Subject: Electric cylinder to replace air on our date stampers

Hello,

We build carton coding machines. Today an air cylinder pushes the date stamp, and our customers want the position and force set from the screen. We need an electric cylinder with a parallel servo motor, 1,000 a year.

It lies horizontally and must move 90 mm at up to 0.4 m/s. It pushes or pulls 250 N continuously and 300 N for short peaks, 20 double strokes a minute, 16 hours a day. The stamp may not turn by more than 0.25 degrees either way. The cylinder need not hold its load with the power off, but it must know its position when power returns, without a homing run.

It goes into our existing frames. Front and rear faces must take ISO 15552 size 32 mountings: 30 mm spigot and four M6 on a 32.5 mm square. The rod carries an M10x1.25 thread, 22 mm long. Our 230 V servo drives come with one power and one feedback cable, both with M23x1 plugs.

The stampers stand side by side, so each has a lane 65 mm wide. Height is limited to 205 mm, and length to 370 mm from rear spigot to thread tip with the rod in. One fitter lifts it in overhead, so please stay under 4.5 kg. The hall is dry but has carton dust; IP40 is enough. Our fitters must be able to change the motor on site without opening the cylinder body.

We aim to pay no more than 900 euros each. We know you as a machine shop with a small motor-winding room. Tooling for the whole product has to stay within 60,000 euros, and your two fitters will assemble it by hand.

Regards,
Purchasing, coding machines

---

**What the stamp asks of the drive**

I design for some margin over the brief: 280 N continuous, 350 N peak, 100 mm of stroke and 0.5 m/s. That is 280 x 0.5 = 140 W at the rod.

A ball screw of 10 mm lead needs 350 x 0.010 / (2 pi x 0.9) = 0.62 N m at peak and turns at 3,000 rpm for 0.5 m/s. A 20 mm lead would double the torque and so the motor. A 5 mm lead would need 4,800 rpm even for the 0.4 m/s of the brief. A sliding screw is cheaper, but at an efficiency of about 0.4 the same thrust takes 1.4 N m, and its friction heats it through a 16-hour day. The ball screw stays. It can be driven backwards, which the brief allows: the rod is horizontal and need not hold without power, so there is no brake.

**Folding the motor into a 65 mm lane**

Beside the barrel, the motor would fill the neighbour's lane, so it lies above. Reaching backwards from the drive case, it would make the unit 271 + 56 + 150 = 477 mm long. It therefore lies forward, over the barrel, and the length with the rod in is 331 mm.

Gears could join the two shafts. Even with the motor touching the bearing housing they would be 50 mm across, and they would want grease and add lash at every reversal. A toothed belt runs dry and spans the distance with small pulleys. Two 16-tooth pulleys of 5 mm pitch and a stock 265 mm belt give centres of (265 - 80) / 2 = 92.5 mm. The belt pulls 0.62 / 0.0127 = 49 N at peak; the 9 mm belt's rating for this reversing duty is still to be checked.

The motor slides 2 mm inward to lay the belt on and 1 mm outward to tension it. It is pulled outward with 70 N and then clamped. Only the motor pulley has flanges, so a slack belt slips off the screw pulley without climbing a rim.

**A rod that cannot turn**

The nut tries to take the rod round with it. A key at the rod's surface, 8 mm from the axis, with 0.03 mm of play each side would let it turn 0.03 / 8 rad = 0.21 degrees. That leaves almost nothing for wear, and a grooved rod is hard to wipe clean. I put two acetal keys in the piston instead, running in keyways of the barrel and reaching out to 18 mm. The same play gives 0.03 / 18 rad = 0.1 degree. The rod stays round, so a plain bush and a stock wiper fit it.

**Thrust, and the screw's free end**

Thrust runs from rod to piston, nut, screw and a back-to-back pair of angular contact bearings. A threaded ring clamps their outer rings in the bearing housing. A spacer brings the locknut out to where a spanner reaches it.

The screw is slim but safe. With its root at 8.4 mm and 125 mm from bearing to the middle of the nut at full stroke, even with a free end it buckles at pi² x 206,000 x 244 / 250² = 7.9 kN. Its far end could still whip, so a small bearing in an acetal ring steadies it inside the hollow rod. At full stroke the ring is still almost 15 mm inside.

The rod is 16 mm stainless tube with a 12 mm bore. At its rear pilot, the thinnest section, a push gives about 350 / 52 = 7 N/mm², against a yield strength of about 200. A polymer bush in the front cap and a wear band on the piston take side load. Polyurethane bumpers stand 1 mm beyond each end of the stroke.

The screws that hold the caps to the barrel have tall heads, tapped M6. The front mounting and the belt housing bolt into these heads, so one set of four holes serves twice.

**A motor the winding room can make**

The motor is 55 mm square with a common servo flange: 40 mm spigot, 63 mm bolt circle, 9 mm shaft. Nine slots and six poles let each coil go round one tooth, which keeps the end turns to 5 mm. The magnets stand in three rows, each turned 6.67 degrees from the last, to spread the cogging over its 20 degree period. I estimate 0.56 N m continuous when warm. A multiturn absolute encoder removes the homing run, and a thermistor on the windings reports to the drive.

**Where the tooling money goes**

A stack of 75 mm takes about 214 sheets of 0.35 mm, or 214,000 a year. That justifies a stamping die, and I reserve most of the 60,000 euros for it. The barrel and motor body each get an extrusion die, because their grooves and flutes then cost nothing per piece.

Caps, housings and covers are milled from 6061 bar. Casting dies would break the tooling limit, and the seats would need machining anyway. Milling asks for rounded inside corners and, where possible, for seats and pilots that can be cut in one set-up. Piston, rod, rod end and pulleys are turned. The acetal keys and tip ring are machined too, as moulds save nothing at this volume.

Screw, bearings, belt, bush, wiper, magnets, encoder, M23 sockets and standard fasteners are bought from catalogues or to order.

**Order of assembly**

1. Wind and impregnate the stator and fix it in the motor body. Add rear housing, rotor with front flange, sockets, encoder, end cover and pulley.
2. Clamp the bearing pair in its housing; fit screw, spacer and locknut.
3. Add tip bearing and ring, grease the ring, then add the piston and the rod with its end.
4. Grease, slide the barrel on and screw it to the bearing housing. Fit the front cap, tightening it while the rod is checked for free travel.
5. Bolt on the belt housing and clamp the screw pulley. Hang the motor, lay the belt on, tension it and close the cover.

**Check against the brief**

- Stroke: met, 100 mm for 90.
- Speed: to be tested; 3,000 rpm gives 0.5 m/s.
- Force: to be tested. The rod and screw have ample strength for 350 N, but the motor's torque is an estimate.
- Duty: to be tested. The screw is greased for life and has no nipple. It runs 40 x 0.09 x 960 = 3,456 m a day, so its life and its grease's must be worked out with the maker before release.
- Stamp rotation: not shown. It is 0.1 degree each way at nominal size, but 0.25 degrees allows only 0.078 mm of play each side. The extruded keyway needs width and twist tolerances to suit; wear is to be tested.
- Position after power loss: open. The encoder keeps it, but the buyer must confirm that the drive can read its signals.
- Mountings, rod thread and plug threads: met. The rod thread's shoulder stands 27 mm ahead of the front face with the rod in, and 26 mm on the bumper. The front M6 threads start 4 mm below the face, under the key's hexagon, so the mounting screws must reach well past that.
- 230 V supply, plug pins and encoder signals: to be tested with the drive, whose pin layout the buyer must send first.
- Width: met, 58 mm of 65, with the sockets pointing along the cylinder. Swivelled sideways they leave the lane.
- Height: met, 185 mm of 205. Length: met, 331 mm of 370.
- Mass: to be weighed; estimated at 4.0 kg.
- IP40: to be tested.
- Motor change on site: met. The belt cover comes off and the screw chamber stays closed, but a rear mounting must be removed first, and the zero must be taught again, as the encoder goes with the motor.
- Price and tooling: not costed; parts, labour and dies must be added up against 900 and 60,000 euros. Extruded sections, bar stock and catalogue parts serve both.

Two more weaknesses stay open. A vertical load would need a brake. The bumpers catch a small overrun, so the drive's software limits must end the stroke; the force of a full-speed hit has yet to be calculated.

design.py (build123d, millimetres) builds the pieces and their assembly, and ends with product, the parts list, where each made piece names the folder of its shop programs. Its other words: bodies: what moves as one, the first standing still; joins: how the copies of a body hold; joints: a tree, each at 0 in the pose drawn; after: joints that move first; holds_by: the pair that keeps a setting, or hand, or load; flexible: thin and springy; stops: copies that meet at the end of a range; couples: gears, screws, belts and cables; order: each copy with the way it comes from, and how far; show: about six seconds of the product at work; stands: false if it is held, hung or bolted down; mounted: what a wall, door or bench holds; in_place: wound, tied or threaded where it sits; carries: the load of its use; yearly: how many are made in a year; spec: the ratings, loads, sizes and flows of such a product; harnesses: wires and cables with their ends, holds and runs, cut to length. Part 1 of 2:

FILE: design.py
"""Electric rod cylinder, frame 32, with a parallel servo motor. Each piece has its Z along the rod and its Y upward."""
import math

from build123d import *


def four(x, y):
    return [(x, y), (-x, y), (-x, -y), (x, -y)]


PITCH = {2.5: 0.45, 3: 0.5, 4: 0.7, 5: 0.8, 6: 1, 8: 1, 10: 1.25, 13: 1, 16: 1, 18: 1, 23: 1, 24: 1}
CLEAR = {2.5: 2.9, 3: 3.4, 4: 4.5, 5: 5.5, 6: 6.6}
PLAY = 0.04  # comes off a pilot that centres in a bore
SLIP = 0.02  # comes off a ground or finely turned seat
CAP_PLAY = 0.15  # lets the front cap line up on the rod before it is tightened
TIGHT, SHRINK = 0.06, 0.08  # go onto a seat that is pressed, or shrunk in
EDGE, LEAD_IN = 0.3, 0.7  # broken rims; a thread's chamfer, in pitches
ENTRY_L, ENTRY_SLOPE = 0.8, math.tan(math.radians(30))  # the mouth of a bore that takes a bearing, bush or seal
AXIS_Z, CENTRES = 26, 92.5
MOTOR_Z = AXIS_Z + CENTRES
STROKE, OVERRUN, LEAD = 100, 1, 10
EXTENDED = 1

# Caps: ISO 15552 frame 32, spigot 30 and four M6 on a square of 32.5
FRAME, FRAME_R, SPIGOT_D, SPIGOT_PLAY = 45.5, 6.5, 30, 0.12  # d11
CAP_BOLTS, MOUNT_DEPTH = four(16.25, 16.25), 16
BEARING_HOUSING_L, BARREL_L, CAP_L = 26, 172, 24
SPIGOT_L, NOSE_D, NOSE_L = 11, 29, 18
RECESS_W, RECESS_DEPTH, ROUNDED_FROM = 19.5, 4, 11
RIB_W, RIB_L, RAMP_L = 6.5, 8, 5
FIELD_W, FIELD_L, FIELD_DEPTH = 30, 17.5, 0.3
BREATHER_THREAD, BREATHER_L, BREATHER_AT = 3, 4, 2.5
PILOT_L, REAR_SPIGOT_L = 3, 4
CAP_HEAD_D, CAP_HEAD_L, CAP_SHANK_L, CAP_HEX, CAP_HEX_L = 10, 20, 18, 6.05, 3.5
CAP_SINK_D, CAP_SINK_L = 10.5, 20.5
BUSH_D, BUSH_L, BUSH_FLANGE_D, BUSH_FLANGE_L, ROD_HOLE_D = 18, 16, 24, 1, 17
WIPER_D, WIPER_L, WIPER_LIP_L, WIPER_SEAT_L = 26, 5, 8, 9
BUSH_SEAT_TO = WIPER_SEAT_L + BUSH_L + 0.5
BUMPER_D, BUMPER_BORE, BUMPER_L, BUMPER_SEAT_D, BUMPER_SUNK = 27, 18, 4, 27.2, 2

# Barrel
BARREL_W = 45
SLOT_AT, SLOT_MOUTH, SLOT_W, SLOT_LIP, SLOT_DEPTH = 6.8, 5.2, 6.5, 1.2, 4.5  # T-slots for cylinder sensors
BARREL_FLUTE = [(10.7, 0), (14, 1.3), (15.3, 0)]  # place across the face, depth
BORE, KEYWAY_W, KEYWAY_TO, SCREW_PORT_D = 32, 6, 18.5, 4

# Ball screw 10 x 10 and its bearings
SCREW_D, BALL_D, TRACK_L = 10, 2, 166
FIXED_BEARING, FIXED_AT = (8, 22, 7), 5  # a matched pair of 708, back to back
SHOULDER_AT = FIXED_AT + 2 * FIXED_BEARING[2]
RING_THREAD, RING_L, RING_NOSE_D, RING_NOSE_L, RING_BORE = 24, 9, 21.5, 3, 19
SPACER_D, SPACER_L, GAP_SEAL_D, LOCKNUT = 12, 10, 12.5, (14, 17, 6.5)
RING_TAP_L, RING_SLOT_W, RING_SLOT_L = 7.5, 3, 1.5
RING_CORE_TO = RING_TAP_L + 2 * PITCH[RING_THREAD] - REAR_SPIGOT_L
STUB_D, STUB_HEX = 6, 3  # a key in the hexagon holds the screw against its locknut
STUB_KEY_W, STUB_KEY_L, STUB_KEY_DEPTH, STUB_HUB_DEPTH = 2, 8, 1.2, 1  # DIN 6885
TIP_BEARING, TIP_STEP_D, TIP_STEP_L, TIP_L = (4, 9, 4), 5.4, 2, 7
TIP_RING_D, TIP_SEAT_L, TIP_LIP, TIP_LIP_BORE, TIP_LEAD_IN, TIP_SLIT = 11.9, 4.2, 1.2, 8.2, 0.5, 1.5
TIP_RING_L = TIP_SEAT_L + 2 * TIP_LIP
NUT_D, NUT_L, NUT_THREAD, NUT_NOSE_L, NUT_TAP_L = 24, 24, 18, 8, 10

# Piston and rod; the rod thread is ISO 15552's M10x1.25, 22 long
PISTON_D, PISTON_L, PISTON_BORE, SKIRT_L = 31.4, 36, 12.5, 6
BAND_AT, BAND_W, BAND_ROOT = -3, 5.8, 29
GUIDE_AT, GUIDE_W, GUIDE_L, GUIDE_H, GUIDE_FLOOR = 22, KEYWAY_W - 0.06, 18, 7, 11  # the rod twists 0.1 degree each way
SENSOR_MAGNET, MAGNET_HOLE_D, MAGNET_AT, MAGNET_SPOTS = (5, 4), 5.1, 24, [(12, 0), (-12, 0)]  # poles along the rod
ROD_D = 16
ROD_L = 171.5
ROD_BORE, STUD_THREAD, STUD_L, STUD_TAP_L = 12, 13, 16, 18
ROD_IN, ROD_PILOT_D, ROD_PILOT_L, ROD_REGISTER_L, ROD_RELIEF_D = 21, 14.5, 5.5, 4, 16.4
ROD_SEAT, ROD_THREAD_TO = PISTON_L - ROD_IN, ROD_IN - ROD_REGISTER_L
RELIEF_W = 2
ROD_TAP_FROM, ROD_TAP_TO = PISTON_L - ROD_REGISTER_L - RELIEF_W, ROD_SEAT + PILOT_L + 2 * PITCH[ROD_D]
COLLAR_D, COLLAR_L, NECK_D, NECK_L, FLATS, ROD_THREAD, ROD_THREAD_L = 15.8, 1, 15.5, 5.5, 13, 10, 22
FLATS_TURN = -15  # where the flats stand with the stud tight

# Belt housing and cover, from the screw's axis
CASE_W, CASE_FOOT, CASE_SIDE, CASE_CROWN, CASE_L, COVER_L = 58, -23, 125, 130, 33, 23
WAIST_FROM, WAIST_TO, WAIST_DEPTH = 35, 56, 2
CASE_FLOOR, CASE_SEAT, COVER_FLOOR = 12, 6, 8
ROOM_W, ROOM_TOP, ROOM_R, COVER_ROOM_FROM, PULLEY_HOLE = 38, 112, 8, 24, 32
CLAMP_ROOM_D, CLAMP_ROOM_L = 26, 3
TAKE_UP, SLOTS_Y = 3, CENTRES - 0.5  # the motor slides 2 in and 1 out, and is tightened under a pull of 70 N
SQUARE_NUT, CHANNEL_W, CHANNEL_L, CHANNEL_R, BAY_W = (8, 4), 8.2, 16, 3.2, 14
COVER_BOLTS = [(23.5, 0), (23.5, CENTRES), (8, 122), (-8, 122), (-23.5, CENTRES), (-23.5, 0)]
COVER_SINK_D, COVER_SINK_L, COVER_TAP_L = 8, 7, 11
DOWELS, DOWEL_D, DOWEL_L, DOWEL_HOLE_L = [(23.5, 29), (-23.5, 29)], 4, 12, 6.5
DOWEL_DRILL, DOWEL_TIGHT, DOWEL_SLIP = DOWEL_D - 0.2, DOWEL_D - 0.02, DOWEL_D + 0.1

# Belt drive: HTD 5M, 16 teeth, belt 265-5M-9
TEETH, BELT_PITCH, BELT_W, BELT_BACK, GROOVE_W, GROOVE_DEPTH, TOOTH_R = 16, 5, 9, 1.7, 3.3, 2.1, 0.45
PULLEY_D = round(TEETH * BELT_PITCH / math.pi - 1.14, 2)
HUB_D, HUB_L, RIM_D, RIM_L, FACE_L, SEAT_D, SEAT_L = 22, 7, 29, 1.5, 11, 18, 2.5
PULLEY_L = HUB_L + RIM_L + FACE_L
SHAFT_AT, SHAFT_L = -5, 20
STUB_AT = SHAFT_AT - HUB_L - RIM_L
CLAMP_D, CLAMP_L, JAW_L, CLAMP_BOLT, CLAMP_SEAT, CLAMP_SINK_D = 20, 10, 8, 6, 3, 6
SLIT_W, CROSS_SLIT_TO, SAW_D = 1, 1.5, 32
STUB_L = FACE_L + CLAMP_L
JAW_AT = STUB_L - JAW_L
CLAMP_SPOT, SAW_SPOT = (-CLAMP_BOLT, JAW_AT + JAW_L / 2), (-(CLAMP_D + STUB_D) / 4, JAW_AT - 0.7 + SAW_D / 2)

# Motor housings; the flange is IEC 60072's: spigot 40, four holes on a circle of 63, shaft 9 x 20
MOTOR_W, MOTOR_R = 55, 3
FLANGE_L, BODY_L, REAR_L, END_L = 10, 94, 29, 16
REAR_X = FLANGE_L + BODY_L
END_X = REAR_X + REAR_L
MOTOR_SPIGOT_D, MOTOR_SPIGOT_L = 40, 2.5
SEAL_D, SEAL_CORD, SEAL_GROOVE_W, SEAL_GROOVE_DEPTH, END_ROOM_D = 48, 1, 1.5, 0.8, 44
SPIGOT_SLOT_W = MOTOR_SPIGOT_D + 0.1
MOTOR_BOLT = 63 / 2 * math.cos(math.radians(45))
SCALLOP_R, SCALLOP_L = 4.75, 40
BODY_FLUTE = [(5.5, 0), (11, 2), (13, 0)]  # place across the face, depth
END_W, END_R, BOSS_D, BOSS_L, END_BOLTS = 54, 4, 49, 1, four(20, 20)
TIE_BOLTS, TIE_TAP_L, TIE_SINK_D, FLANGE_SINK_L, REAR_SINK_L, END_TAP_L = four(23.5, 14.8), 8, 6, 4, 10, 10
FRONT_BEARING, FRONT_BEARING_X, FRONT_HOLE_D = (10, 26, 8), 1, 21  # locates the rotor both ways
BORE_CLIP, SHAFT_CLIP = (27.2, 21.6, 1.2), (13.2, 9.6, 1)  # DIN 472 and DIN 471 as fitted
BORE_CLIP_X, BORE_GROOVE_W, SHAFT_GROOVE_W = FRONT_BEARING_X + FRONT_BEARING[2], 1.3, 1.1
REAR_BEARING, REAR_BEARING_X, WAVE_L, REAR_HOLE_D = (8, 22, 7), 101.5, 1.6, 9
REAR_SEAT_TO = REAR_BEARING_X + REAR_BEARING[2] + WAVE_L - REAR_X
ENCODER_ROOM_D, ENCODER_FLOOR, WIRE_FLOOR, WIRE_ROOM_FROM, END_FLOOR = 46, 20, 8, 6.5, 2.5
ENCODER_D, ENCODER_L, ENCODER_HUB_D, ENCODER_HUB_L, ENCODER_BOLTS = 35, 21, 12, 16, [(20.3, 0), (-20.3, 0)]
HUB_RELIEF_D, HUB_RELIEF_L, COILS_RELIEF_W, COILS_RELIEF_L = 14, 1, 10, 2.5
LEAD_HOLES, LEAD_HOLE_D, EARTH_BOLT, SMALL_TAP_L = [(-13, 12), (13, 12)], 6, (3, 17), 6
WIRE_HOLE_D, WIRE_HOLE_TO, PLUG_AT, PLUG_H = 10, 12, 14, 12

# Stator and rotor: nine slots, six poles
STATOR_D, STATOR_STOP_D, STATOR_BORE, STACK_X, STACK_L = 50, 48, 25.4, 19.5, 75
SLOTS, YOKE_D, TIPS_D, TOOTH_W, SLOT_GAP, LINER, END_TURN_L = 9, 45.4, 27.4, 4.2, 2, 0.2, 5
COILS_D, COILS_BORE = YOKE_D - 2 * LINER, TIPS_D + 2 * LINER
COIL_TURNS, WIRE_D, PHASE_AMPS = 55, 0.56, 1.05  # 0.56 N m at this current when warm, for 280 N
TAPE, COILS_R, SEPARATOR, BEAD_D, BEAD_L = 0.5, 18, (8, STACK_L + 8, 0.25), 5, 2.5
POLES, POLE_ANGLE, CORE_D, ROTOR_D, WRAP_D = 6, 54, 17.6, 24, 24.6
MAGNET_ROWS = 3  # staggered evenly over one cogging period
MAGNET_L, STAGGER = STACK_L / MAGNET_ROWS, 360 / math.lcm(SLOTS, POLES) / MAGNET_ROWS
SHAFT_D, SHAFT_SHOULDER_D, ENCODER_STUB_D, ENCODER_STUB_L, SHAFT_TAP_L = 9, 12, 8, 10, 11
SHAFT_CENTRE_D, SHAFT_CENTRE_L = 5.3, 2  # DIN 332-D M3
KEY_W, KEY_L, KEY_AT, KEY_DEPTH, HUB_KEY_DEPTH = 3, 16, 9.5, 1.8, 1.4  # DIN 6885
ENCODER_X = REAR_X + ENCODER_FLOOR

# Angled M23 sockets
SOCKET_AT, SOCKET_Y, SOCKET_H, SOCKET_D, SOCKET_NECK_D, SOCKET_NECK_L = 14, 14, 25.5, 26, 23, 14
SOCKET_FLANGE, SOCKET_FLANGE_L, SOCKET_BOLTS = 25.5, 3, four(9.9, 9.9)
SOCKET_REACH, SOCKET_THREAD, SOCKET_THREAD_L, SWIVEL_H = 29, 23, 12, 9
LUG_W, LUG_L, LUG_H, LUG_AT = 7, 18, 0.7, 11
NECK_BORE, SWIVEL_D, NOSE_SEAT_L, NOSE_BORE = 16, 19, 6, 19.5
INSERT_D, INSERT_AT, INSERT_TAIL = 17, 2, -7.5
CONTACTS_R, POWER_PINS = 5.5, ("1", "2", "PE", "4", "5", "6")  # M23 5 + PE, in turn round the insert

BASE = (Align.CENTER, Align.CENTER, Align.MIN)
OUTWARD = (Align.MIN, Align.CENTER, Align.MIN)
CENTRE = [(0, 0)]
TOP = Plane.ZX  # for holes from above: spots are (z, x)
SIDE = Plane.YZ  # for holes from the side: spots are (y, z)


# ---- Features

def turned(points, mode=Mode.ADD):
    """Revolves an outline of (diameter, z) about Z."""
    with BuildSketch(Plane.XZ) as half:
        Polygon(*[(d / 2, z) for d, z in points], align=None)
    revolve(half.sketch, Axis.Z, mode=mode)


def prism(sketch, z0, z1, mode=Mode.ADD, plane=Plane.XY):
    extrude(plane.offset(z0) * sketch, z1 - z0, dir=plane.z_dir, mode=mode)


def pocket(sketch, z0, z1, plane=Plane.XY):
    prism(sketch, z0, z1, Mode.SUBTRACT, plane)


def boss(d, z0, z1, spots=CENTRE, plane=Plane.XY, mode=Mode.ADD):
    with BuildSketch() as circles:
        with Locations(*spots):
            Circle(d / 2)
    prism(circles.sketch, z0, z1, mode, plane)


def hole(d, z0, z1, spots=CENTRE, plane=Plane.XY):
    boss(d, z0, z1, spots, plane, Mode.SUBTRACT)


def tapped(d, z0, z1, spots=CENTRE, plane=Plane.XY):
    """A thread from z0 to z1; its core hole goes two pitches further."""
    hole(d, z0, z1, spots, plane)
    hole(d - PITCH[d], z1, z1 + math.copysign(2 * PITCH[d], z1 - z0), spots, plane)


def entry(d, z, inward):
    """The lead-in of a bore whose mouth is at z."""
    turned([(0, z), (d + 2 * ENTRY_L * ENTRY_SLOPE, z), (d, z + inward * ENTRY_L), (0, z + inward * ENTRY_L)], Mode.SUBTRACT)


def block(sketch, length):
    """A housing's body, with both rims broken."""
    with BuildPart() as body:
        prism(sketch, 0, length)
        chamfer(body.faces().filter_by(Plane.XY).edges(), EDGE)
    add(body.part)


def rounded(w, h, r, spots=CENTRE):
    with BuildSketch() as s:
        with Locations(*spots):
            RectangleRounded(w, h, r)
    return s.sketch


def slots(w, length, spots=CENTRE):
    """Round-ended slots along the sketch's second axis."""
    with BuildSketch() as s:
        with Locations(*spots):
            SlotOverall(length, w, rotation=90)
    return s.sketch


def flutes(shape, width):
    """Two flutes in each of the left and right sides of a square section."""
    with BuildSketch() as s:
        Polygon(*[(width / 2 - depth, y) for y, depth in reversed(shape)], align=None)
        mirror(about=Plane.XZ)
        mirror(about=Plane.YZ)
    return s.sketch


# ---- Cylinder

def barrel_section(bore=BORE, keyway=KEYWAY_W):
    with BuildSketch() as s:
        RectangleRounded(BARREL_W, BARREL_W, FRAME_R)
        for turn in (0, 90):
            add(flutes(BARREL_FLUTE, BARREL_W), rotation=turn, mode=Mode.SUBTRACT)
        with Locations(*four(BARREL_W / 2, SLOT_AT)):
            Rectangle(2 * SLOT_DEPTH, SLOT_MOUTH, mode=Mode.SUBTRACT)
        with Locations(*four((BARREL_W - SLOT_DEPTH - SLOT_LIP) / 2, SLOT_AT)):
            RectangleRounded(SLOT_DEPTH - SLOT_LIP, SLOT_W, 0.5, mode=Mode.SUBTRACT)
        Circle(bore / 2, mode=Mode.SUBTRACT)
        Rectangle(keyway, 2 * KEYWAY_TO, mode=Mode.SUBTRACT)
        with Locations(*CAP_BOLTS):
            Circle(SCREW_PORT_D / 2, mode=Mode.SUBTRACT)
    return s.sketch


def make_barrel():
    with BuildPart() as p:
        prism(barrel_section(), 0, BARREL_L)
        for end, inward in ((0, 1), (BARREL_L, -1)):
            tapped(6, end, end + inward * MOUNT_DEPTH, CAP_BOLTS)
            entry(BORE, end, inward)
    return p.part


def cap_recess():
    """The room between two corner lobes of the front cap, round a ramped rib."""
    floor, r = FRAME / 2 - RECESS_DEPTH, RECESS_DEPTH
    with BuildPart() as rounding:  # rounds a lobe's inner edge; its run-out is round
        with BuildSketch() as half:
            Rectangle(r, r + 1, align=Align.MIN)
            with Locations((0, r + 1)):
                Circle(r, mode=Mode.SUBTRACT)
        revolve(axis=Axis.X, revolution_arc=180)
        extrude(rounding.faces().filter_by(Plane.XY), CAP_L, dir=(0, 0, -1))
    with BuildPart() as p:
        with Locations((floor + r / 2, 0, 0)):
            Box(r, RECESS_W, CAP_L, align=BASE)
        with Locations(*[(floor, side * (RECESS_W / 2 - 1), ROUNDED_FROM) for side in (1, -1)]):
            add(rounding.part, rotation=(180, 0, 0))
        with BuildSketch(Plane.XZ):
            Polygon((floor, 0), (floor + r, 0), (floor + r, RIB_L), (floor, RIB_L + RAMP_L), align=None)
        extrude(amount=RIB_W / 2, both=True, mode=Mode.SUBTRACT)
    return p.part


def cap_field():
    return rounded(2 * FIELD_L, FIELD_W, 3.2)


def make_front_cap():
    end = CAP_L + NOSE_L
    with BuildPart() as p:
        block(rounded(FRAME, FRAME, FRAME_R), CAP_L)
        for turn in (0, 180, 270):
            add(cap_recess(), rotation=(0, 0, turn), mode=Mode.SUBTRACT)
        pocket(cap_field(), FRAME / 2 - FIELD_DEPTH, FRAME / 2, TOP)
        boss(BORE - CAP_PLAY, -PILOT_L, 0)
        boss(SPIGOT_D - SPIGOT_PLAY, CAP_L, CAP_L + SPIGOT_L)
        boss(NOSE_D, CAP_L, end)
        hole(ROD_HOLE_D, -PILOT_L, end)
        hole(BUSH_D, end - BUSH_SEAT_TO, end)
        hole(WIPER_D, end - WIPER_SEAT_L, end)
        entry(BUSH_D, end - WIPER_SEAT_L, -1)
        entry(WIPER_D, end, -1)
        hole(BUMPER_SEAT_D, -PILOT_L, BUMPER_SUNK - PILOT_L)
        hole(CLEAR[6], 0, CAP_L, CAP_BOLTS)
        hole(CAP_SINK_D, CAP_L - CAP_SINK_L, CAP_L, CAP_BOLTS)
        hole(BREATHER_THREAD - PITCH[BREATHER_THREAD], 0, FRAME / 2, [(BREATHER_AT, 0)], TOP)
        hole(BREATHER_THREAD, FRAME / 2 - SMALL_TAP_L, FRAME / 2, [(BREATHER_AT, 0)], TOP)
    return p.part


def make_bearing_housing():
    end = BEARING_HOUSING_L + PILOT_L
    with BuildPart() as p:
        block(rounded(FRAME, FRAME, FRAME_R), BEARING_HOUSING_L)
        boss(SPIGOT_D - SPIGOT_PLAY, -REAR_SPIGOT_L, 0)
        boss(BORE - PLAY, BEARING_HOUSING_L, end)
        hole(BUMPER_BORE, 0, end)
        hole(FIXED_BEARING[1], 0, SHOULDER_AT)
        tapped(RING_THREAD, -REAR_SPIGOT_L, RING_TAP_L - REAR_SPIGOT_L)
        entry(FIXED_BEARING[1], RING_CORE_TO, 1)
        hole(BUMPER_SEAT_D, end - BUMPER_SUNK, end)
        hole(CLEAR[6], 0, BEARING_HOUSING_L, CAP_BOLTS)
        hole(CAP_SINK_D, 0, CAP_SINK_L, CAP_BOLTS)
    return p.part


def make_cap_screw():
    """Holds a cap to the barrel; its head is tapped for the mountings."""
    with BuildPart() as p:
        boss(6, -CAP_SHANK_L, 0)
        chamfer(p.edges().sort_by(Axis.Z)[0], LEAD_IN)
        boss(CAP_HEAD_D, 0, CAP_HEAD_L)
        tapped(6, CAP_HEAD_L, CAP_HEAD_L - MOUNT_DEPTH)
        pocket(hexagon(CAP_HEX), CAP_HEAD_L - CAP_HEX_L, CAP_HEAD_L)
    return p.part


def make_retaining_ring():
    """Clamps the outer rings of the bearing pair and closes round the spacer as a gap seal; two slots take a peg spanner."""
    with BuildPart() as p:
        boss(RING_THREAD, 0, RING_L - RING_NOSE_L)
        chamfer(p.edges().filter_by(GeomType.CIRCLE), LEAD_IN)
        boss(RING_NOSE_D, 0, RING_L)
        hole(GAP_SEAL_D, 0, RING_L)
        hole(RING_BORE, RING_L - RING_NOSE_L, RING_L)
        Box(RING_THREAD + 1, RING_SLOT_W, RING_SLOT_L, align=BASE, mode=Mode.SUBTRACT)
    return p.part


def make_bearing_spacer():
    """Brings the locknut out of the housing, where a spanner reaches it."""
    return ring(SPACER_D, FIXED_BEARING[0], SPACER_L)


def make_tip_ring():
    """Snaps over the screw's tip bearing and slides inside the rod, which its slit vents."""
    with BuildPart() as p:
        add(ring(TIP_RING_D, TIP_LIP_BORE, TIP_RING_L))
        chamfer(p.edges().filter_by(GeomType.CIRCLE).group_by(Axis.Z)[0], TIP_LEAD_IN)
        hole(TIP_BEARING[1], TIP_LIP, TIP_LIP + TIP_SEAT_L)
        Box(TIP_RING_D, TIP_SLIT, TIP_RING_L, align=OUTWARD, mode=Mode.SUBTRACT)
    return p.part


def guide_pocket():
    return slots(GUIDE_W - TIGHT, GUIDE_L + 0.1, [(0, GUIDE_AT)])


def make_piston():
    """Its skirt centres the ball nut; a bore at each end of the thread centres the rod."""
    with BuildPart() as p:
        boss(BAND_ROOT, -SKIRT_L, PISTON_L)
        boss(PISTON_D, -SKIRT_L, BAND_AT)
        boss(PISTON_D, BAND_AT + BAND_W, PISTON_L)
        hole(PISTON_BORE, 0, PISTON_L)
        hole(NUT_D, -SKIRT_L, 0)
        entry(NUT_D, -SKIRT_L, 1)
        tapped(NUT_THREAD, 0, NUT_TAP_L)
        hole(ROD_PILOT_D, ROD_SEAT, PISTON_L)
        tapped(ROD_D, PISTON_L, ROD_TAP_TO)
        hole(ROD_RELIEF_D, ROD_TAP_FROM, ROD_TAP_FROM + RELIEF_W)
        hole(MAGNET_HOLE_D, MAGNET_AT, PISTON_L, MAGNET_SPOTS)
        for side in (1, -1):
            pocket(guide_pocket(), side * GUIDE_FLOOR, side * BORE / 2, Plane.XZ)
    return p.part


def make_guide_key():
    with BuildPart() as p:
        prism(slots(GUIDE_W, GUIDE_L), 0, GUIDE_H)
    return p.part


def make_rod():
    with BuildPart() as p:
        turned([(0, 0), (ROD_PILOT_D - SLIP, 0), (ROD_PILOT_D - SLIP, ROD_PILOT_L), (ROD_D, ROD_PILOT_L + LEAD_IN), (ROD_D, ROD_THREAD_TO), (0, ROD_THREAD_TO)])
        boss(ROD_D - SLIP, ROD_THREAD_TO, ROD_L)
        hole(ROD_BORE, 0, ROD_L)
        chamfer(p.faces().sort_by(Axis.Z)[0].inner_wires()[0].edges(), EDGE)
        hole(STUD_THREAD, ROD_L - STUD_TAP_L, ROD_L)
    return p.part


def threaded_end(d, length):
    """(diameter, distance from the shoulder) of a stud: relief, thread and lead-in."""
    lead = LEAD_IN * PITCH[d]
    root = d - 2 * lead
    return [(root, 0), (root, RELIEF_W), (d, RELIEF_W), (d, length - lead), (root, length), (0, length)]


def make_rod_end():
    shoulder = COLLAR_L + NECK_L
    with BuildPart() as p:
        boss(COLLAR_D, 0, COLLAR_L)
        with BuildSketch(Plane.XY.offset(COLLAR_L)):
            Circle(NECK_D / 2)
            Rectangle(ROD_D, FLATS, mode=Mode.INTERSECT)
        extrude(amount=NECK_L)
        turned([(0, 0), *[(d, -z) for d, z in threaded_end(STUD_THREAD, STUD_L)]])
        turned([(0, shoulder), *[(d, shoulder + z) for d, z in threaded_end(ROD_THREAD, ROD_THREAD_L)]])
    return p.part


# ---- Belt drive

MOTOR_SLOTS = [(x, SLOTS_Y + y) for x, y in four(MOTOR_BOLT, MOTOR_BOLT)]


def case_outline():
    x = CASE_W / 2
    with BuildSketch() as s:
        with BuildLine():
            Line((x, CASE_FOOT), (x, WAIST_FROM))
            ThreePointArc((x, WAIST_FROM), (x - WAIST_DEPTH, (WAIST_FROM + WAIST_TO) / 2), (x, WAIST_TO))
            Line((x, WAIST_TO), (x, CASE_SIDE))
            mirror(about=Plane.YZ)
            ThreePointArc((x, CASE_SIDE), (0, CASE_CROWN), (-x, CASE_SIDE))
            ThreePointArc((x, CASE_FOOT), (0, -AXIS_Z), (-x, CASE_FOOT))
        make_face()
        corners = s.vertices().group_by(Axis.Y)
        fillet(corners[0] + corners[-1], 1)
    return s.sketch


def belt_room(bottom):
    return rounded(ROOM_W, ROOM_TOP - bottom, ROOM_R, [(0, (ROOM_TOP + bottom) / 2)])


def nut_bays():
    return rounded(BAY_W, CHANNEL_L, CHANNEL_R, [(x - math.copysign((BAY_W - CHANNEL_W) / 2, x), y) for x, y in MOTOR_SLOTS])


def nut_channels():
    return rounded(CHANNEL_W, CHANNEL_L, CHANNEL_R, MOTOR_SLOTS)


def take_up_slots(w, spots=((0, SLOTS_Y),)):
    return slots(w, w + TAKE_UP, spots)


def make_belt_housing():
    with BuildPart() as p:
        block(case_outline(), -CASE_L)
        pocket(belt_room(-ROOM_W / 2), -CASE_L, -CASE_FLOOR)
        pocket(nut_bays(), -CASE_L, -CASE_FLOOR)
        pocket(nut_channels(), -CASE_FLOOR, SQUARE_NUT[1] - CASE_FLOOR)
        pocket(take_up_slots(CLEAR[5], MOTOR_SLOTS), -CASE_FLOOR, 0)
        pocket(take_up_slots(PULLEY_HOLE), -CASE_FLOOR, 0)
        pocket(take_up_slots(SPIGOT_SLOT_W), -PILOT_L, 0)
        hole(SPIGOT_D, -CASE_FLOOR, 0)
        hole(CLEAR[6], -CASE_L, 0, CAP_BOLTS)
        hole(CAP_SINK_D, -CASE_L, -CASE_SEAT, CAP_BOLTS)
        tapped(4, -CASE_L, COVER_TAP_L - CASE_L, COVER_BOLTS)
        hole(DOWEL_DRILL, -CASE_L, DOWEL_HOLE_L + 1 - CASE_L, DOWELS)
        hole(DOWEL_TIGHT, -CASE_L, DOWEL_HOLE_L - CASE_L, DOWELS)
    return p.part


def make_belt_cover():
    with BuildPart() as p:
        block(case_outline(), COVER_L)
        pocket(belt_room(COVER_ROOM_FROM), COVER_FLOOR, COVER_L)
        hole(CLAMP_ROOM_D, COVER_L - CLAMP_ROOM_L, COVER_L)
        hole(CLEAR[4], 0, COVER_L, COVER_BOLTS)
        hole(COVER_SINK_D, 0, COVER_SINK_L, COVER_BOLTS)
        hole(DOWEL_SLIP, COVER_L - DOWEL_HOLE_L, COVER_L, DOWELS)
        boss(SPIGOT_D - SPIGOT_PLAY, -REAR_SPIGOT_L, 0)  # spigot and threads take an ISO 15552 clevis or flange
        tapped(6, 0, MOUNT_DEPTH, CAP_BOLTS)
    return p.part


def pulley_teeth():
    with BuildSketch() as s:
        Circle(PULLEY_D / 2)
        with PolarLocations((PULLEY_D + GROOVE_W) / 2 - GROOVE_DEPTH, TEETH):
            Circle(GROOVE_W / 2, mode=Mode.SUBTRACT)
        fillet(s.vertices(), TOOTH_R)
    return s.sketch


def make_screw_pulley():
    """Keyed, and clamped by a slit hub that faces the cover."""
    with BuildPart() as p:
        prism(pulley_teeth(), 0, FACE_L)
        boss(CLAMP_D, FACE_L, STUB_L)
        hole(STUB_D, 0, STUB_L)
        Box(STUB_D / 2 + STUB_HUB_DEPTH, STUB_KEY_W, STUB_L, align=OUTWARD, mode=Mode.SUBTRACT)
        with Locations((CROSS_SLIT_TO - CLAMP_D, 0, JAW_AT - SLIT_W)):
            Box(CLAMP_D, PULLEY_D, SLIT_W, align=OUTWARD, mode=Mode.SUBTRACT)
        hole(SAW_D, -SLIT_W / 2, SLIT_W / 2, [SAW_SPOT], Plane.XZ)
        hole(3, -CLAMP_D / 2, 0, [CLAMP_SPOT], Plane.XZ)
        hole(CLEAR[3], 0, CLAMP_SEAT, [CLAMP_SPOT], Plane.XZ)
        hole(CLAMP_SINK_D, CLAMP_SEAT, CLAMP_D / 2, [CLAMP_SPOT], Plane.XZ)
    return p.part


def make_motor_pulley():
    with BuildPart() as p:
        boss(HUB_D, 0, HUB_L)
        boss(RIM_D, HUB_L, HUB_L + RIM_L)
        prism(pulley_teeth(), HUB_L + RIM_L, PULLEY_L)
        boss(SEAT_D + TIGHT, PULLEY_L, PULLEY_L + SEAT_L)
        hole(SHAFT_D, 0, PULLEY_L + SEAT_L)
        hole(4, 0, HUB_D / 2, [(0, HUB_L / 2)], SIDE)
        Box(SHAFT_D / 2 + HUB_KEY_DEPTH, KEY_W, PULLEY_L + SEAT_L, align=OUTWARD, mode=Mode.SUBTRACT)
    return p.part


def make_pulley_flange():
    return ring(RIM_D, SEAT_D, SEAT_L)


# ---- Motor

def motor_square():
    return rounded(MOTOR_W, MOTOR_W, MOTOR_R)


def make_motor_flange():
    end = FLANGE_L + PILOT_L
    with BuildPart() as p:
        block(motor_square(), FLANGE_L)
        boss(MOTOR_SPIGOT_D - PLAY, -MOTOR_SPIGOT_L, 0)
        boss(STATOR_STOP_D - PLAY, FLANGE_L, end)
        hole(FRONT_HOLE_D, -MOTOR_SPIGOT_L, end)
        hole(FRONT_BEARING[1], FRONT_BEARING_X, end)
        entry(FRONT_BEARING[1], end, -1)
        hole(BORE_CLIP[0], BORE_CLIP_X, BORE_CLIP_X + BORE_GROOVE_W)
        hole(CLEAR[5], 0, FLANGE_L, four(MOTOR_BOLT, MOTOR_BOLT))
        hole(CLEAR[3], 0, FLANGE_L, TIE_BOLTS)
        hole(TIE_SINK_D, 0, FLANGE_SINK_L, TIE_BOLTS)
    return p.part


def motor_section(bore=STATOR_STOP_D):
    with BuildSketch() as s:
        add(motor_square())
        add(flutes(BODY_FLUTE, MOTOR_W), mode=Mode.SUBTRACT)
        Circle(bore / 2, mode=Mode.SUBTRACT)
    return s.sketch


def scallops():
    """Room at each corner for a motor screw and its key."""
    straight = MOTOR_W / 2 - MOTOR_BOLT + 0.5
    size, middle = straight + 2 * SCALLOP_R, MOTOR_BOLT + straight / 2
    return rounded(size, size, SCALLOP_R, four(middle, middle))


def make_motor_body():
    """The stator goes in from the rear, down to a shoulder."""
    with BuildPart() as p:
        prism(motor_section(), 0, BODY_L)
        pocket(scallops(), 0, SCALLOP_L)
        hole(STATOR_D, STACK_X - FLANGE_L, BODY_L)
        entry(STATOR_D, BODY_L, -1)
        tapped(3, 0, TIE_TAP_L, TIE_BOLTS)
        tapped(3, BODY_L, BODY_L - TIE_TAP_L, TIE_BOLTS)
    return p.part


SOCKET_SPOTS = [(SOCKET_AT, -SOCKET_Y), (SOCKET_AT, SOCKET_Y)]
SOCKET_TAPS = [(z + dz, x + dx) for z, x in SOCKET_SPOTS for dz, dx in SOCKET_BOLTS]


def rear_outline():
    """Square at the top, where the sockets stand."""
    with BuildSketch() as s:
        Rectangle(MOTOR_W, MOTOR_W)
        fillet(s.vertices().group_by(Axis.Y)[0], MOTOR_R)
        fillet(s.vertices().group_by(Axis.Y)[-1], 0.5)
    return s.sketch


def wire_room():
    with BuildSketch() as s:
        Circle(ENCODER_ROOM_D / 2)
        split(bisect_by=TOP.offset(WIRE_ROOM_FROM))
        fillet(s.vertices().group_by(Axis.Y)[0], 4.5)
    return s.sketch


def make_motor_rear_housing():
    with BuildPart() as p:
        block(rear_outline(), REAR_L)
        boss(STATOR_D - PLAY, -PILOT_L, 0)
        hole(REAR_BEARING[1], -PILOT_L, REAR_SEAT_TO)
        entry(REAR_BEARING[1], -PILOT_L, 1)
        add(Pos(Z=-PILOT_L) * ring(2 * COILS_R + COILS_RELIEF_W, 2 * COILS_R - COILS_RELIEF_W, COILS_RELIEF_L), mode=Mode.SUBTRACT)
        hole(REAR_HOLE_D, 0, REAR_L)
        hole(ENCODER_ROOM_D, ENCODER_FLOOR, REAR_L)
        hole(HUB_RELIEF_D, ENCODER_FLOOR - HUB_RELIEF_L, ENCODER_FLOOR)
        pocket(wire_room(), WIRE_FLOOR, ENCODER_FLOOR)
        hole(LEAD_HOLE_D, -PILOT_L, WIRE_FLOOR, LEAD_HOLES)
        hole(CLEAR[3], 0, REAR_L, TIE_BOLTS)
        hole(TIE_SINK_D, REAR_L - REAR_SINK_L, REAR_L, TIE_BOLTS)
        tapped(3, REAR_L, REAR_L - END_TAP_L, END_BOLTS)
        tapped(3, WIRE_FLOOR, WIRE_FLOOR - SMALL_TAP_L, [EARTH_BOLT])
        tapped(2.5, ENCODER_FLOOR, ENCODER_FLOOR - SMALL_TAP_L, ENCODER_BOLTS)
        hole(WIRE_HOLE_D, WIRE_HOLE_TO, MOTOR_W / 2, SOCKET_SPOTS, TOP)
        tapped(2.5, MOTOR_W / 2, MOTOR_W / 2 - SMALL_TAP_L, SOCKET_TAPS, TOP)
    return p.part


def end_outline():
    return rounded(END_W, END_W, END_R)


def make_motor_end_cover():
    with BuildPart() as p:
        block(end_outline(), END_L)
        boss(BOSS_D, END_L, END_L + BOSS_L)
        hole(END_ROOM_D, 0, END_L - END_FLOOR)
        add(ring(SEAL_D + SEAL_GROOVE_W, SEAL_D - SEAL_GROOVE_W, SEAL_GROOVE_DEPTH), mode=Mode.SUBTRACT)
        hole(CLEAR[3], 0, END_L, END_BOLTS)
    return p.part


def stator_slots(inset=0):
    with BuildSketch() as s:
        Circle(YOKE_D / 2 - inset)
        Circle(TIPS_D / 2 + inset, mode=Mode.SUBTRACT)
        with PolarLocations(STATOR_D / 4, SLOTS):
            Rectangle(STATOR_D / 2, TOOTH_W + 2 * inset, mode=Mode.SUBTRACT)
    return s.sketch


def make_stator_core(outside=STATOR_D + SHRINK):
    with BuildPart() as p:
        with BuildSketch():
            Circle(outside / 2)
            Circle(STATOR_BORE / 2, mode=Mode.SUBTRACT)
            add(stator_slots(), mode=Mode.SUBTRACT)
            with PolarLocations(TIPS_D / 2, SLOTS, 180 / SLOTS):
                Rectangle(2 * (TIPS_D - STATOR_BORE), SLOT_GAP, mode=Mode.SUBTRACT)
        extrude(amount=STACK_L)
    return p.part


SEPARATOR_PLACES = [place * Pos(0, SEPARATOR[2] / 2, SEPARATOR[1] / 2 - END_TURN_L) * Rot(X=90) for place in PolarLocations(COILS_R, SLOTS, 180 / SLOTS)]


def make_phase_separator():
    """Stands between the two coils of a slot, in the lane that the needle leaves."""
    with BuildPart() as p:
        Box(*SEPARATOR, align=BASE)
    return p.part


def make_winding():
    """Nine tooth coils, as the room that they fill; their links and star point lie at the rear."""
    with BuildPart() as p:
        boss(COILS_D, -END_TURN_L, 0)
        boss(COILS_D, STACK_L, STACK_L + END_TURN_L)
        hole(COILS_BORE, -END_TURN_L, STACK_L + END_TURN_L)
        prism(stator_slots(LINER), 0, STACK_L)
        with Locations(*SEPARATOR_PLACES):
            Box(SEPARATOR[0] + 2, *SEPARATOR[1:], align=BASE, mode=Mode.SUBTRACT)
    return p.part


def make_end_turn_tape():
    """Three layers between the end turns and the housing or thermistor."""
    with BuildPart() as p:
        add(ring(COILS_D + 2 * TAPE, COILS_D, -END_TURN_L))
        add(ring(COILS_D + 2 * TAPE, COILS_BORE, TAPE))
    return p.part


SHAFT_STEPS = [  # diameter, from, to; the bearing seats are k5
    (SHAFT_D - SLIP, SHAFT_AT - SHAFT_L, SHAFT_AT),
    (FRONT_BEARING[0] + 0.005, SHAFT_AT, BORE_CLIP_X),
    (SHAFT_SHOULDER_D, BORE_CLIP_X, STACK_X),
    (CORE_D, STACK_X, STACK_X + STACK_L),
    (SHAFT_SHOULDER_D, STACK_X + STACK_L, REAR_BEARING_X),
    (REAR_BEARING[0] + 0.005, REAR_BEARING_X, REAR_X + REAR_SEAT_TO),
    (ENCODER_STUB_D - SLIP, REAR_X + REAR_SEAT_TO, ENCODER_X + ENCODER_STUB_L)]


def key_seat():
    return slots(KEY_W, KEY_L, [(0, SHAFT_AT - KEY_AT)])


def make_motor_shaft():
    end = ENCODER_X + ENCODER_STUB_L
    with BuildPart() as p:
        for step in SHAFT_STEPS:
            boss(*step)
        pocket(key_seat(), SHAFT_D / 2 - KEY_DEPTH, SHAFT_D / 2, SIDE)
        add(Pos(Z=FRONT_BEARING_X) * ring(*SHAFT_CLIP[:2], -SHAFT_GROOVE_W), mode=Mode.SUBTRACT)
        tapped(3, end, end - SHAFT_TAP_L)
        turned([(0, end), (SHAFT_CENTRE_D, end), (3, end - SHAFT_CENTRE_L), (0, end - SHAFT_CENTRE_L)], Mode.SUBTRACT)
    return p.part


def make_rotor_band():
    return ring(WRAP_D, ROTOR_D, STACK_L)


def make_bumper():
    return ring(BUMPER_D, BUMPER_BORE, BUMPER_L)


# ---- Bought parts

def ring(d, bore, length):
    with BuildPart() as p:
        boss(d, 0, length)
        hole(bore, 0, length)
    return p.part


def open_ring(d, bore, length, gap):
    """A slit band, or a circlip without its lugs."""
    with BuildPart() as p:
        add(ring(d, bore, length))
        Box(d, gap, length, align=OUTWARD, mode=Mode.SUBTRACT)
    return p.part


def pin(d, length):
    with BuildPart() as p:
        boss(d, 0, length)
        chamfer(p.edges().filter_by(GeomType.CIRCLE), 0.2)
    return p.part


def hexagon(across):
    with BuildSketch() as s:
        RegularPolygon(across / 2, 6, major_radius=False)
    return s.sketch


def socket_screw(d, length):
    head, key = {2.5: (4.5, 2), 3: (5.5, 2.5), 4: (7, 3), 5: (8.5, 4), 6: (10, 5)}[d]
    with BuildPart() as p:
        boss(d, -length, 0)
        boss(head, 0, d)
        chamfer(p.edges().sort_by(Axis.Z)[-1], d / 10)
        pocket(hexagon(key), 0.45 * d, d)
    return p.part


def pan_screw(length):
    with BuildPart() as p:
        turned([(0, -length), (3, -length), (3, 0), (5.6, 0), (5.6, 1.1), (4.8, 1.9), (3.2, 2.4), (0, 2.4)])
        with Locations(Pos(Z=2.4), Pos(Z=2.4) * Rot(Z=90)):
            Box(3, 0.7, 2.8, mode=Mode.SUBTRACT)
    return p.part


def make_set_screw():
    with BuildPart() as p:
        turned([(0, -5), (2.5, -5), (4, -4.25), (4, 0), (0, 0)])
        pocket(hexagon(2), -2, 0)
    return p.part


def hex_nut(d, across, length):
    with BuildPart() as p:
        prism(hexagon(across), 0, length)
        turned([(d, 0), (across, 0), (across + 4, 1.2), (across + 4, length - 1.2), (across, length), (d, length)], Mode.INTERSECT)
    return p.part


def make_locknut():
    """Square, with a ground face; without the brass-padded screw that locks it."""
    flats, corners, length = LOCKNUT
    with BuildPart() as p:
        add(ring(corners, FIXED_BEARING[0], length))
        Box(flats, flats, length, align=BASE, mode=Mode.INTERSECT)
    return p.part


def make_square_nut():
    with BuildPart() as p:
        Box(SQUARE_NUT[0], *SQUARE_NUT, align=BASE)
        hole(5, 0, SQUARE_NUT[1])
    return p.part


def inner_ring(bore, d, width):
    race = bore + 0.32 * (d - bore)
    with BuildPart() as p:
        boss(race, 0, width)
        boss(race + 0.6, width / 2 - 1, width / 2 + 1)  # the row of balls
        hole(bore, 0, width)
    return p.part


def outer_ring(bore, d, width):
    wall = 0.32 * (d - bore)
    with BuildPart() as p:
        add(ring(d, bore + wall + 0.1, width))
        hole(bore + wall + 0.7, width / 2 - 1.02, width / 2 + 1.02)
        hole(d - wall, 0, 0.3)
        hole(d - wall, width - 0.3, width)
    return p.part


def make_ball_screw():
    tip = SHOULDER_AT + TRACK_L + TIP_STEP_L
    clip = tip + TIP_BEARING[2]
    with BuildPart() as groove:
        with BuildLine():
            track = Helix(LEAD, LEAD, SCREW_D / 2 + 0.2)
        with BuildSketch(Plane.XZ):
            with Locations((SCREW_D / 2 + 0.2, 0)):
                Circle(BALL_D / 2)
        sweep(path=track, is_frenet=True)
    with BuildPart() as p:
        boss(SCREW_D, SHOULDER_AT, tip - TIP_STEP_L)
        for turn in range(TRACK_L // LEAD):
            add(Pos(Z=SHOULDER_AT + 3 + turn * LEAD) * Rot(Z=90) * groove.part, mode=Mode.SUBTRACT)
        boss(FIXED_BEARING[0], STUB_AT, SHOULDER_AT)
        boss(STUB_D - SLIP / 2, STUB_AT - STUB_L, STUB_AT)
        pocket(slots(STUB_KEY_W, STUB_KEY_L, [(0, STUB_AT - FACE_L / 2)]), STUB_D / 2 - STUB_KEY_DEPTH, STUB_D / 2, SIDE)
        pocket(hexagon(STUB_HEX), STUB_AT - STUB_L, STUB_AT - STUB_L + STUB_HEX)
        boss(TIP_STEP_D, tip - TIP_STEP_L, tip)
        boss(TIP_BEARING[0], tip, clip)
        boss(3.2, clip, clip + 0.65)
        boss(TIP_BEARING[0], clip + 0.65, tip + TIP_L)
    return p.part


def make_ball_nut():
    with BuildPart() as p:  # without its balls, returns and wipers
        boss(NUT_D - SLIP, 0, NUT_L)
        boss(NUT_THREAD, NUT_L, NUT_L + NUT_NOSE_L)
        hole(SCREW_D, 0, NUT_L + NUT_NOSE_L)
        hole(3.2, NUT_D / 2 - 3, NUT_D / 2, [(0, 4)], SIDE)  # for a hook spanner
    return p.part


def make_wiper():
    with BuildPart() as p:
        turned([(ROD_D + 3, 0), (WIPER_D + TIGHT, 0), (WIPER_D + TIGHT, WIPER_L), (WIPER_D - 3, WIPER_L), (ROD_D + 1.5, WIPER_LIP_L),
                (ROD_D - 0.4, WIPER_LIP_L), (ROD_D - 0.4, WIPER_LIP_L - 1), (ROD_D + 3, WIPER_L - 1)])
    return p.part


def make_rod_bush():
    """The wiper shuts its flange in."""
    with BuildPart() as p:
        boss(BUSH_D + TIGHT, -BUSH_L, 0)
        boss(BUSH_FLANGE_D, 0, BUSH_FLANGE_L)
        hole(ROD_D + PLAY + TIGHT, -BUSH_L, BUSH_FLANGE_L)  # the press fit closes it to E10
    return p.part


def make_breather():
    with BuildPart() as p:
        boss(BREATHER_THREAD, -BREATHER_L, 0)
        Box(0.4, BREATHER_THREAD, 1.6, mode=Mode.SUBTRACT)
    return p.part


def make_wave_washer():
    """Its waves are drawn as a cone."""
    rim = REAR_BEARING[1] - 0.3
    with BuildPart() as p:
        turned([(16, 0), (17, 0), (rim, WAVE_L - 0.1), (rim, WAVE_L + 0.2), (rim - 1, WAVE_L + 0.2), (16, 0.3)])
    return p.part


def parallel_key(w, length):
    with BuildPart() as p:
        prism(slots(w, length), 0, w, plane=SIDE)
    return p.part


def make_thermistor():
    """Three sleeved beads in series, on one coil of each phase."""
    span = 2 * 360 / SLOTS
    with BuildPart() as p:
        with BuildSketch(Plane.XZ):
            with Locations((COILS_R, 0.5)):
                Rectangle(2, 1)
        revolve(axis=Axis.Z, revolution_arc=span)
        with PolarLocations(COILS_R, 3, 0, span, endpoint=True):
            Cylinder(BEAD_D / 2, BEAD_L, align=BASE)
    return p.part


def make_rotor_magnet():
    with BuildPart() as p:
        with BuildSketch(Plane.XZ):
            with Locations((ROTOR_D / 2, 0)):
                Rectangle((ROTOR_D - CORE_D - PLAY) / 2, MAGNET_L, align=(Align.MAX, Align.MIN))
        revolve(axis=Axis.Z, revolution_arc=POLE_ANGLE)
    return p.part


def make_belt():
    """Its teeth are drawn on the free spans only."""
    with BuildPart() as p:
        with BuildSketch():
            with Locations((0, CENTRES / 2)):
                SlotCenterToCenter(CENTRES, PULLEY_D + 2 * BELT_BACK, rotation=90)
                SlotCenterToCenter(CENTRES, PULLEY_D, rotation=90, mode=Mode.SUBTRACT)
                with GridLocations(PULLEY_D - 1, BELT_PITCH, 2, int(CENTRES / BELT_PITCH) - 2):
                    Circle(1.5)
        extrude(amount=BELT_W)
    return p.part


def make_encoder():
    with BuildPart() as p:
        prism(rounded(ENCODER_ROOM_D - 0.6, 6, 2.9), 0, 1)
        boss(ENCODER_D, 1, ENCODER_L)
        hole(ENCODER_HUB_D + 0.1, 0, ENCODER_L)
        hole(CLEAR[2.5], 0, 1, ENCODER_BOLTS)
        split(bisect_by=TOP.offset(PLUG_H), keep=Keep.BOTTOM)
        pocket(rounded(3, 9.2, 0.2, [(PLUG_AT, 0)]), PLUG_H - 2.6, PLUG_H, TOP)
    return p.part


def make_encoder_hub():
    with BuildPart() as p:
        add(ring(ENCODER_HUB_D, CLEAR[3], ENCODER_HUB_L))
        hole(ENCODER_STUB_D, 0, ENCODER_STUB_L)
    return p.part


def make_socket():
    """Flange and neck of an angled socket, without the O-ring in its flange."""
    with BuildPart() as p:
        prism(rounded(SOCKET_FLANGE, SOCKET_FLANGE, 2.5), 0, SOCKET_FLANGE_L)
        boss(SOCKET_NECK_D + 1.5, 0, SWIVEL_H)
        boss(SWIVEL_D, SWIVEL_H, SOCKET_NECK_L)
        boss(SWIVEL_D + 1.5, SOCKET_NECK_L - 2, SOCKET_NECK_L)
        hole(CLEAR[2.5], 0, SOCKET_FLANGE_L, SOCKET_BOLTS)
        hole(5.2, SOCKET_FLANGE_L, SWIVEL_H, SOCKET_BOLTS)
        hole(NECK_BORE, 0, SOCKET_NECK_L)
    return p.part


def make_socket_elbow():
    """The mitred shell that swivels on the neck; it points to -X."""
    r, knee = SOCKET_D / 2, [(0, SOCKET_H)]
    mitre = Plane((0, 0, SOCKET_H), z_dir=(-1, 0, 1))
    with BuildPart() as arm:
        boss(SOCKET_D, 5 - SOCKET_REACH, SOCKET_D, knee, SIDE)
        prism(rounded(7, r + 0.5, 0.5, [(0, SOCKET_H + r / 2)]), 5 - SOCKET_REACH, SOCKET_D, plane=SIDE)
        split(bisect_by=mitre)
    with BuildPart() as lugs:
        prism(slots(LUG_W, LUG_L, [(-LUG_AT, SOCKET_H)]), -r - LUG_H, r + LUG_H, plane=Plane.XZ)
        fillet(lugs.faces().filter_by(Plane.XZ).edges(), LUG_H - 0.1)
    with BuildPart() as p:
        mirror(arm.part, about=mitre)
        split(bisect_by=Plane.XY.offset(SOCKET_NECK_L))
        add([arm.part, lugs.part])
        boss(SOCKET_NECK_D, SWIVEL_H, SOCKET_H)
        boss(SOCKET_NECK_D, -SOCKET_REACH, -r, knee, SIDE)
        boss(SOCKET_D - 1, 1 - SOCKET_REACH, 3.5 - SOCKET_REACH, knee, SIDE)
        hole(SWIVEL_D, SWIVEL_H, SOCKET_NECK_L)
        hole(SWIVEL_D + 1.6, SOCKET_NECK_L - 2, SOCKET_NECK_L + 0.5)
        hole(NECK_BORE, SOCKET_NECK_L, SOCKET_H + 4)
        hole(SWIVEL_D, -SOCKET_REACH, 6, knee, SIDE)
    return p.part


def make_socket_nose():
    """The M23x1 coupling thread."""
    with BuildPart() as p:
        boss(SOCKET_THREAD, 0, SOCKET_THREAD_L)
        chamfer(p.edges().filter_by(GeomType.CIRCLE), LEAD_IN)
        boss(SWIVEL_D + TIGHT, -NOSE_SEAT_L, 0)
        hole(INSERT_D, -NOSE_SEAT_L, INSERT_AT)
        hole(NOSE_BORE, INSERT_AT, SOCKET_THREAD_L)
    return p.part


def socket_insert(pins, pin_d):
    """Carries the contacts; it is wired outside the nose, then pushed in until its two arms catch."""
    arms = INSERT_D - 0.1
    with BuildPart() as p:
        turned([(arms - 2, INSERT_AT), (arms - 2, INSERT_TAIL), (arms, INSERT_TAIL), (arms + 0.9, -NOSE_SEAT_L), (arms, -NOSE_SEAT_L), (arms, INSERT_AT)])
        Box(4, NOSE_BORE, NOSE_BORE, mode=Mode.INTERSECT)
        boss(NOSE_BORE - 0.1, INSERT_AT, INSERT_AT + 2)
        boss(arms - 3, INSERT_TAIL, INSERT_AT)
        with PolarLocations(CONTACTS_R, pins):
            Cylinder(pin_d / 2, SOCKET_THREAD_L - 1, align=BASE)
    return p.part


# ---- Places

CAP_X = BEARING_HOUSING_L + BARREL_L
NOSE_X = CAP_X + CAP_L + NOSE_L
NUT_X = BEARING_HOUSING_L + PILOT_L - BUMPER_SUNK + BUMPER_L + OVERRUN + EXTENDED

PISTON_X = NUT_X + NUT_L
ROD_X = PISTON_X + ROD_SEAT
JAM_X = ROD_X + ROD_L + COLLAR_L + NECK_L + RELIEF_W / 2
TIP_X = SHOULDER_AT + TRACK_L + TIP_STEP_L
EARTH_X = REAR_X + WIRE_FLOOR + 0.8  # on the ring terminal
SOCKET_X, SOCKET_Z = REAR_X + SOCKET_AT, MOTOR_Z + MOTOR_W / 2
LEADS_X = STACK_X + STACK_L + END_TURN_L
TRAVEL = [-EXTENDED - OVERRUN, STROKE - EXTENDED + OVERRUN]
BACK = Rot(X=180)


def on_rod(x, spot=(0, 0)):
    return Pos(x, spot[0], AXIS_Z + spot[1]) * Plane.YZ.location


def on_motor(x, spot=(0, 0)):
    return Pos(Z=CENTRES) * on_rod(x, spot)


if __name__ == "__main__":
    cap_screw, bumper, guide_key, magnet = make_cap_screw(), make_bumper(), make_guide_key(), make_rotor_magnet()
    socket, elbow, nose, separator, tape = make_socket(), make_socket_elbow(), make_socket_nose(), make_phase_separator(), make_end_turn_tape()
    fixed = [on_rod(FIXED_AT + FIXED_BEARING[2]), on_rod(FIXED_AT + FIXED_BEARING[2]) * BACK]
    power, feedback = [on_motor(SOCKET_X - SOCKET_REACH, (y, MOTOR_W / 2 + SOCKET_H)) * BACK for y in (-SOCKET_Y, SOCKET_Y)]
    guides = [on_rod(PISTON_X + GUIDE_AT) * Rot(Z=turn) for turn in (0, 180)]
    assembly = Compound(children=[
        on_rod(0) * make_bearing_housing(),  # Bearing housing-1
        on_rod(BEARING_HOUSING_L) * make_barrel(),  # Barrel-1
        on_rod(CAP_X) * make_front_cap(),  # Front cap-1
        *[on_rod(CAP_SINK_L, s) * BACK * cap_screw for s in CAP_BOLTS],  # Cap screw
        *[on_rod(CAP_X + CAP_L - CAP_SINK_L, s) * cap_screw for s in CAP_BOLTS],  # Cap screw
        on_rod(BEARING_HOUSING_L + PILOT_L - BUMPER_SUNK) * bumper,  # Bumper-1
        on_rod(CAP_X - PILOT_L + BUMPER_SUNK) * BACK * bumper,  # Bumper-2
        on_rod(NOSE_X - WIPER_SEAT_L) * make_rod_bush(),  # Rod bush-1
        on_rod(NOSE_X - WIPER_SEAT_L + BUSH_FLANGE_L) * make_wiper(),  # Wiper-1
        Pos(CAP_X + BREATHER_AT, 0, AXIS_Z + FRAME / 2) * make_breather(),  # Breather-1
        *[place * outer_ring(*FIXED_BEARING) for place in fixed],  # Fixed bearing outer
        *[place * inner_ring(*FIXED_BEARING) for place in fixed],  # Fixed bearing inner
        on_rod(FIXED_AT - RING_L) * make_retaining_ring(),  # Retaining ring-1
        on_rod(FIXED_AT - SPACER_L) * make_bearing_spacer(),  # Bearing spacer-1
        on_rod(FIXED_AT - SPACER_L) * BACK * make_locknut(),  # Locknut-1
        on_rod(0) * make_ball_screw(),  # Ball screw-1
        on_rod(NUT_X) * make_ball_nut(),  # Ball nut-1
        on_rod(TIP_X) * outer_ring(*TIP_BEARING),  # Tip bearing outer-1
        on_rod(TIP_X) * inner_ring(*TIP_BEARING),  # Tip bearing inner-1
        on_rod(TIP_X + (TIP_BEARING[2] - TIP_RING_L) / 2) * make_tip_ring(),  # Tip ring-1
        on_rod(TIP_X + TIP_BEARING[2]) * open_ring(7, 3.2, 0.6, 2.7),  # Tip clip-1
        on_rod(PISTON_X) * make_piston(),  # Piston-1
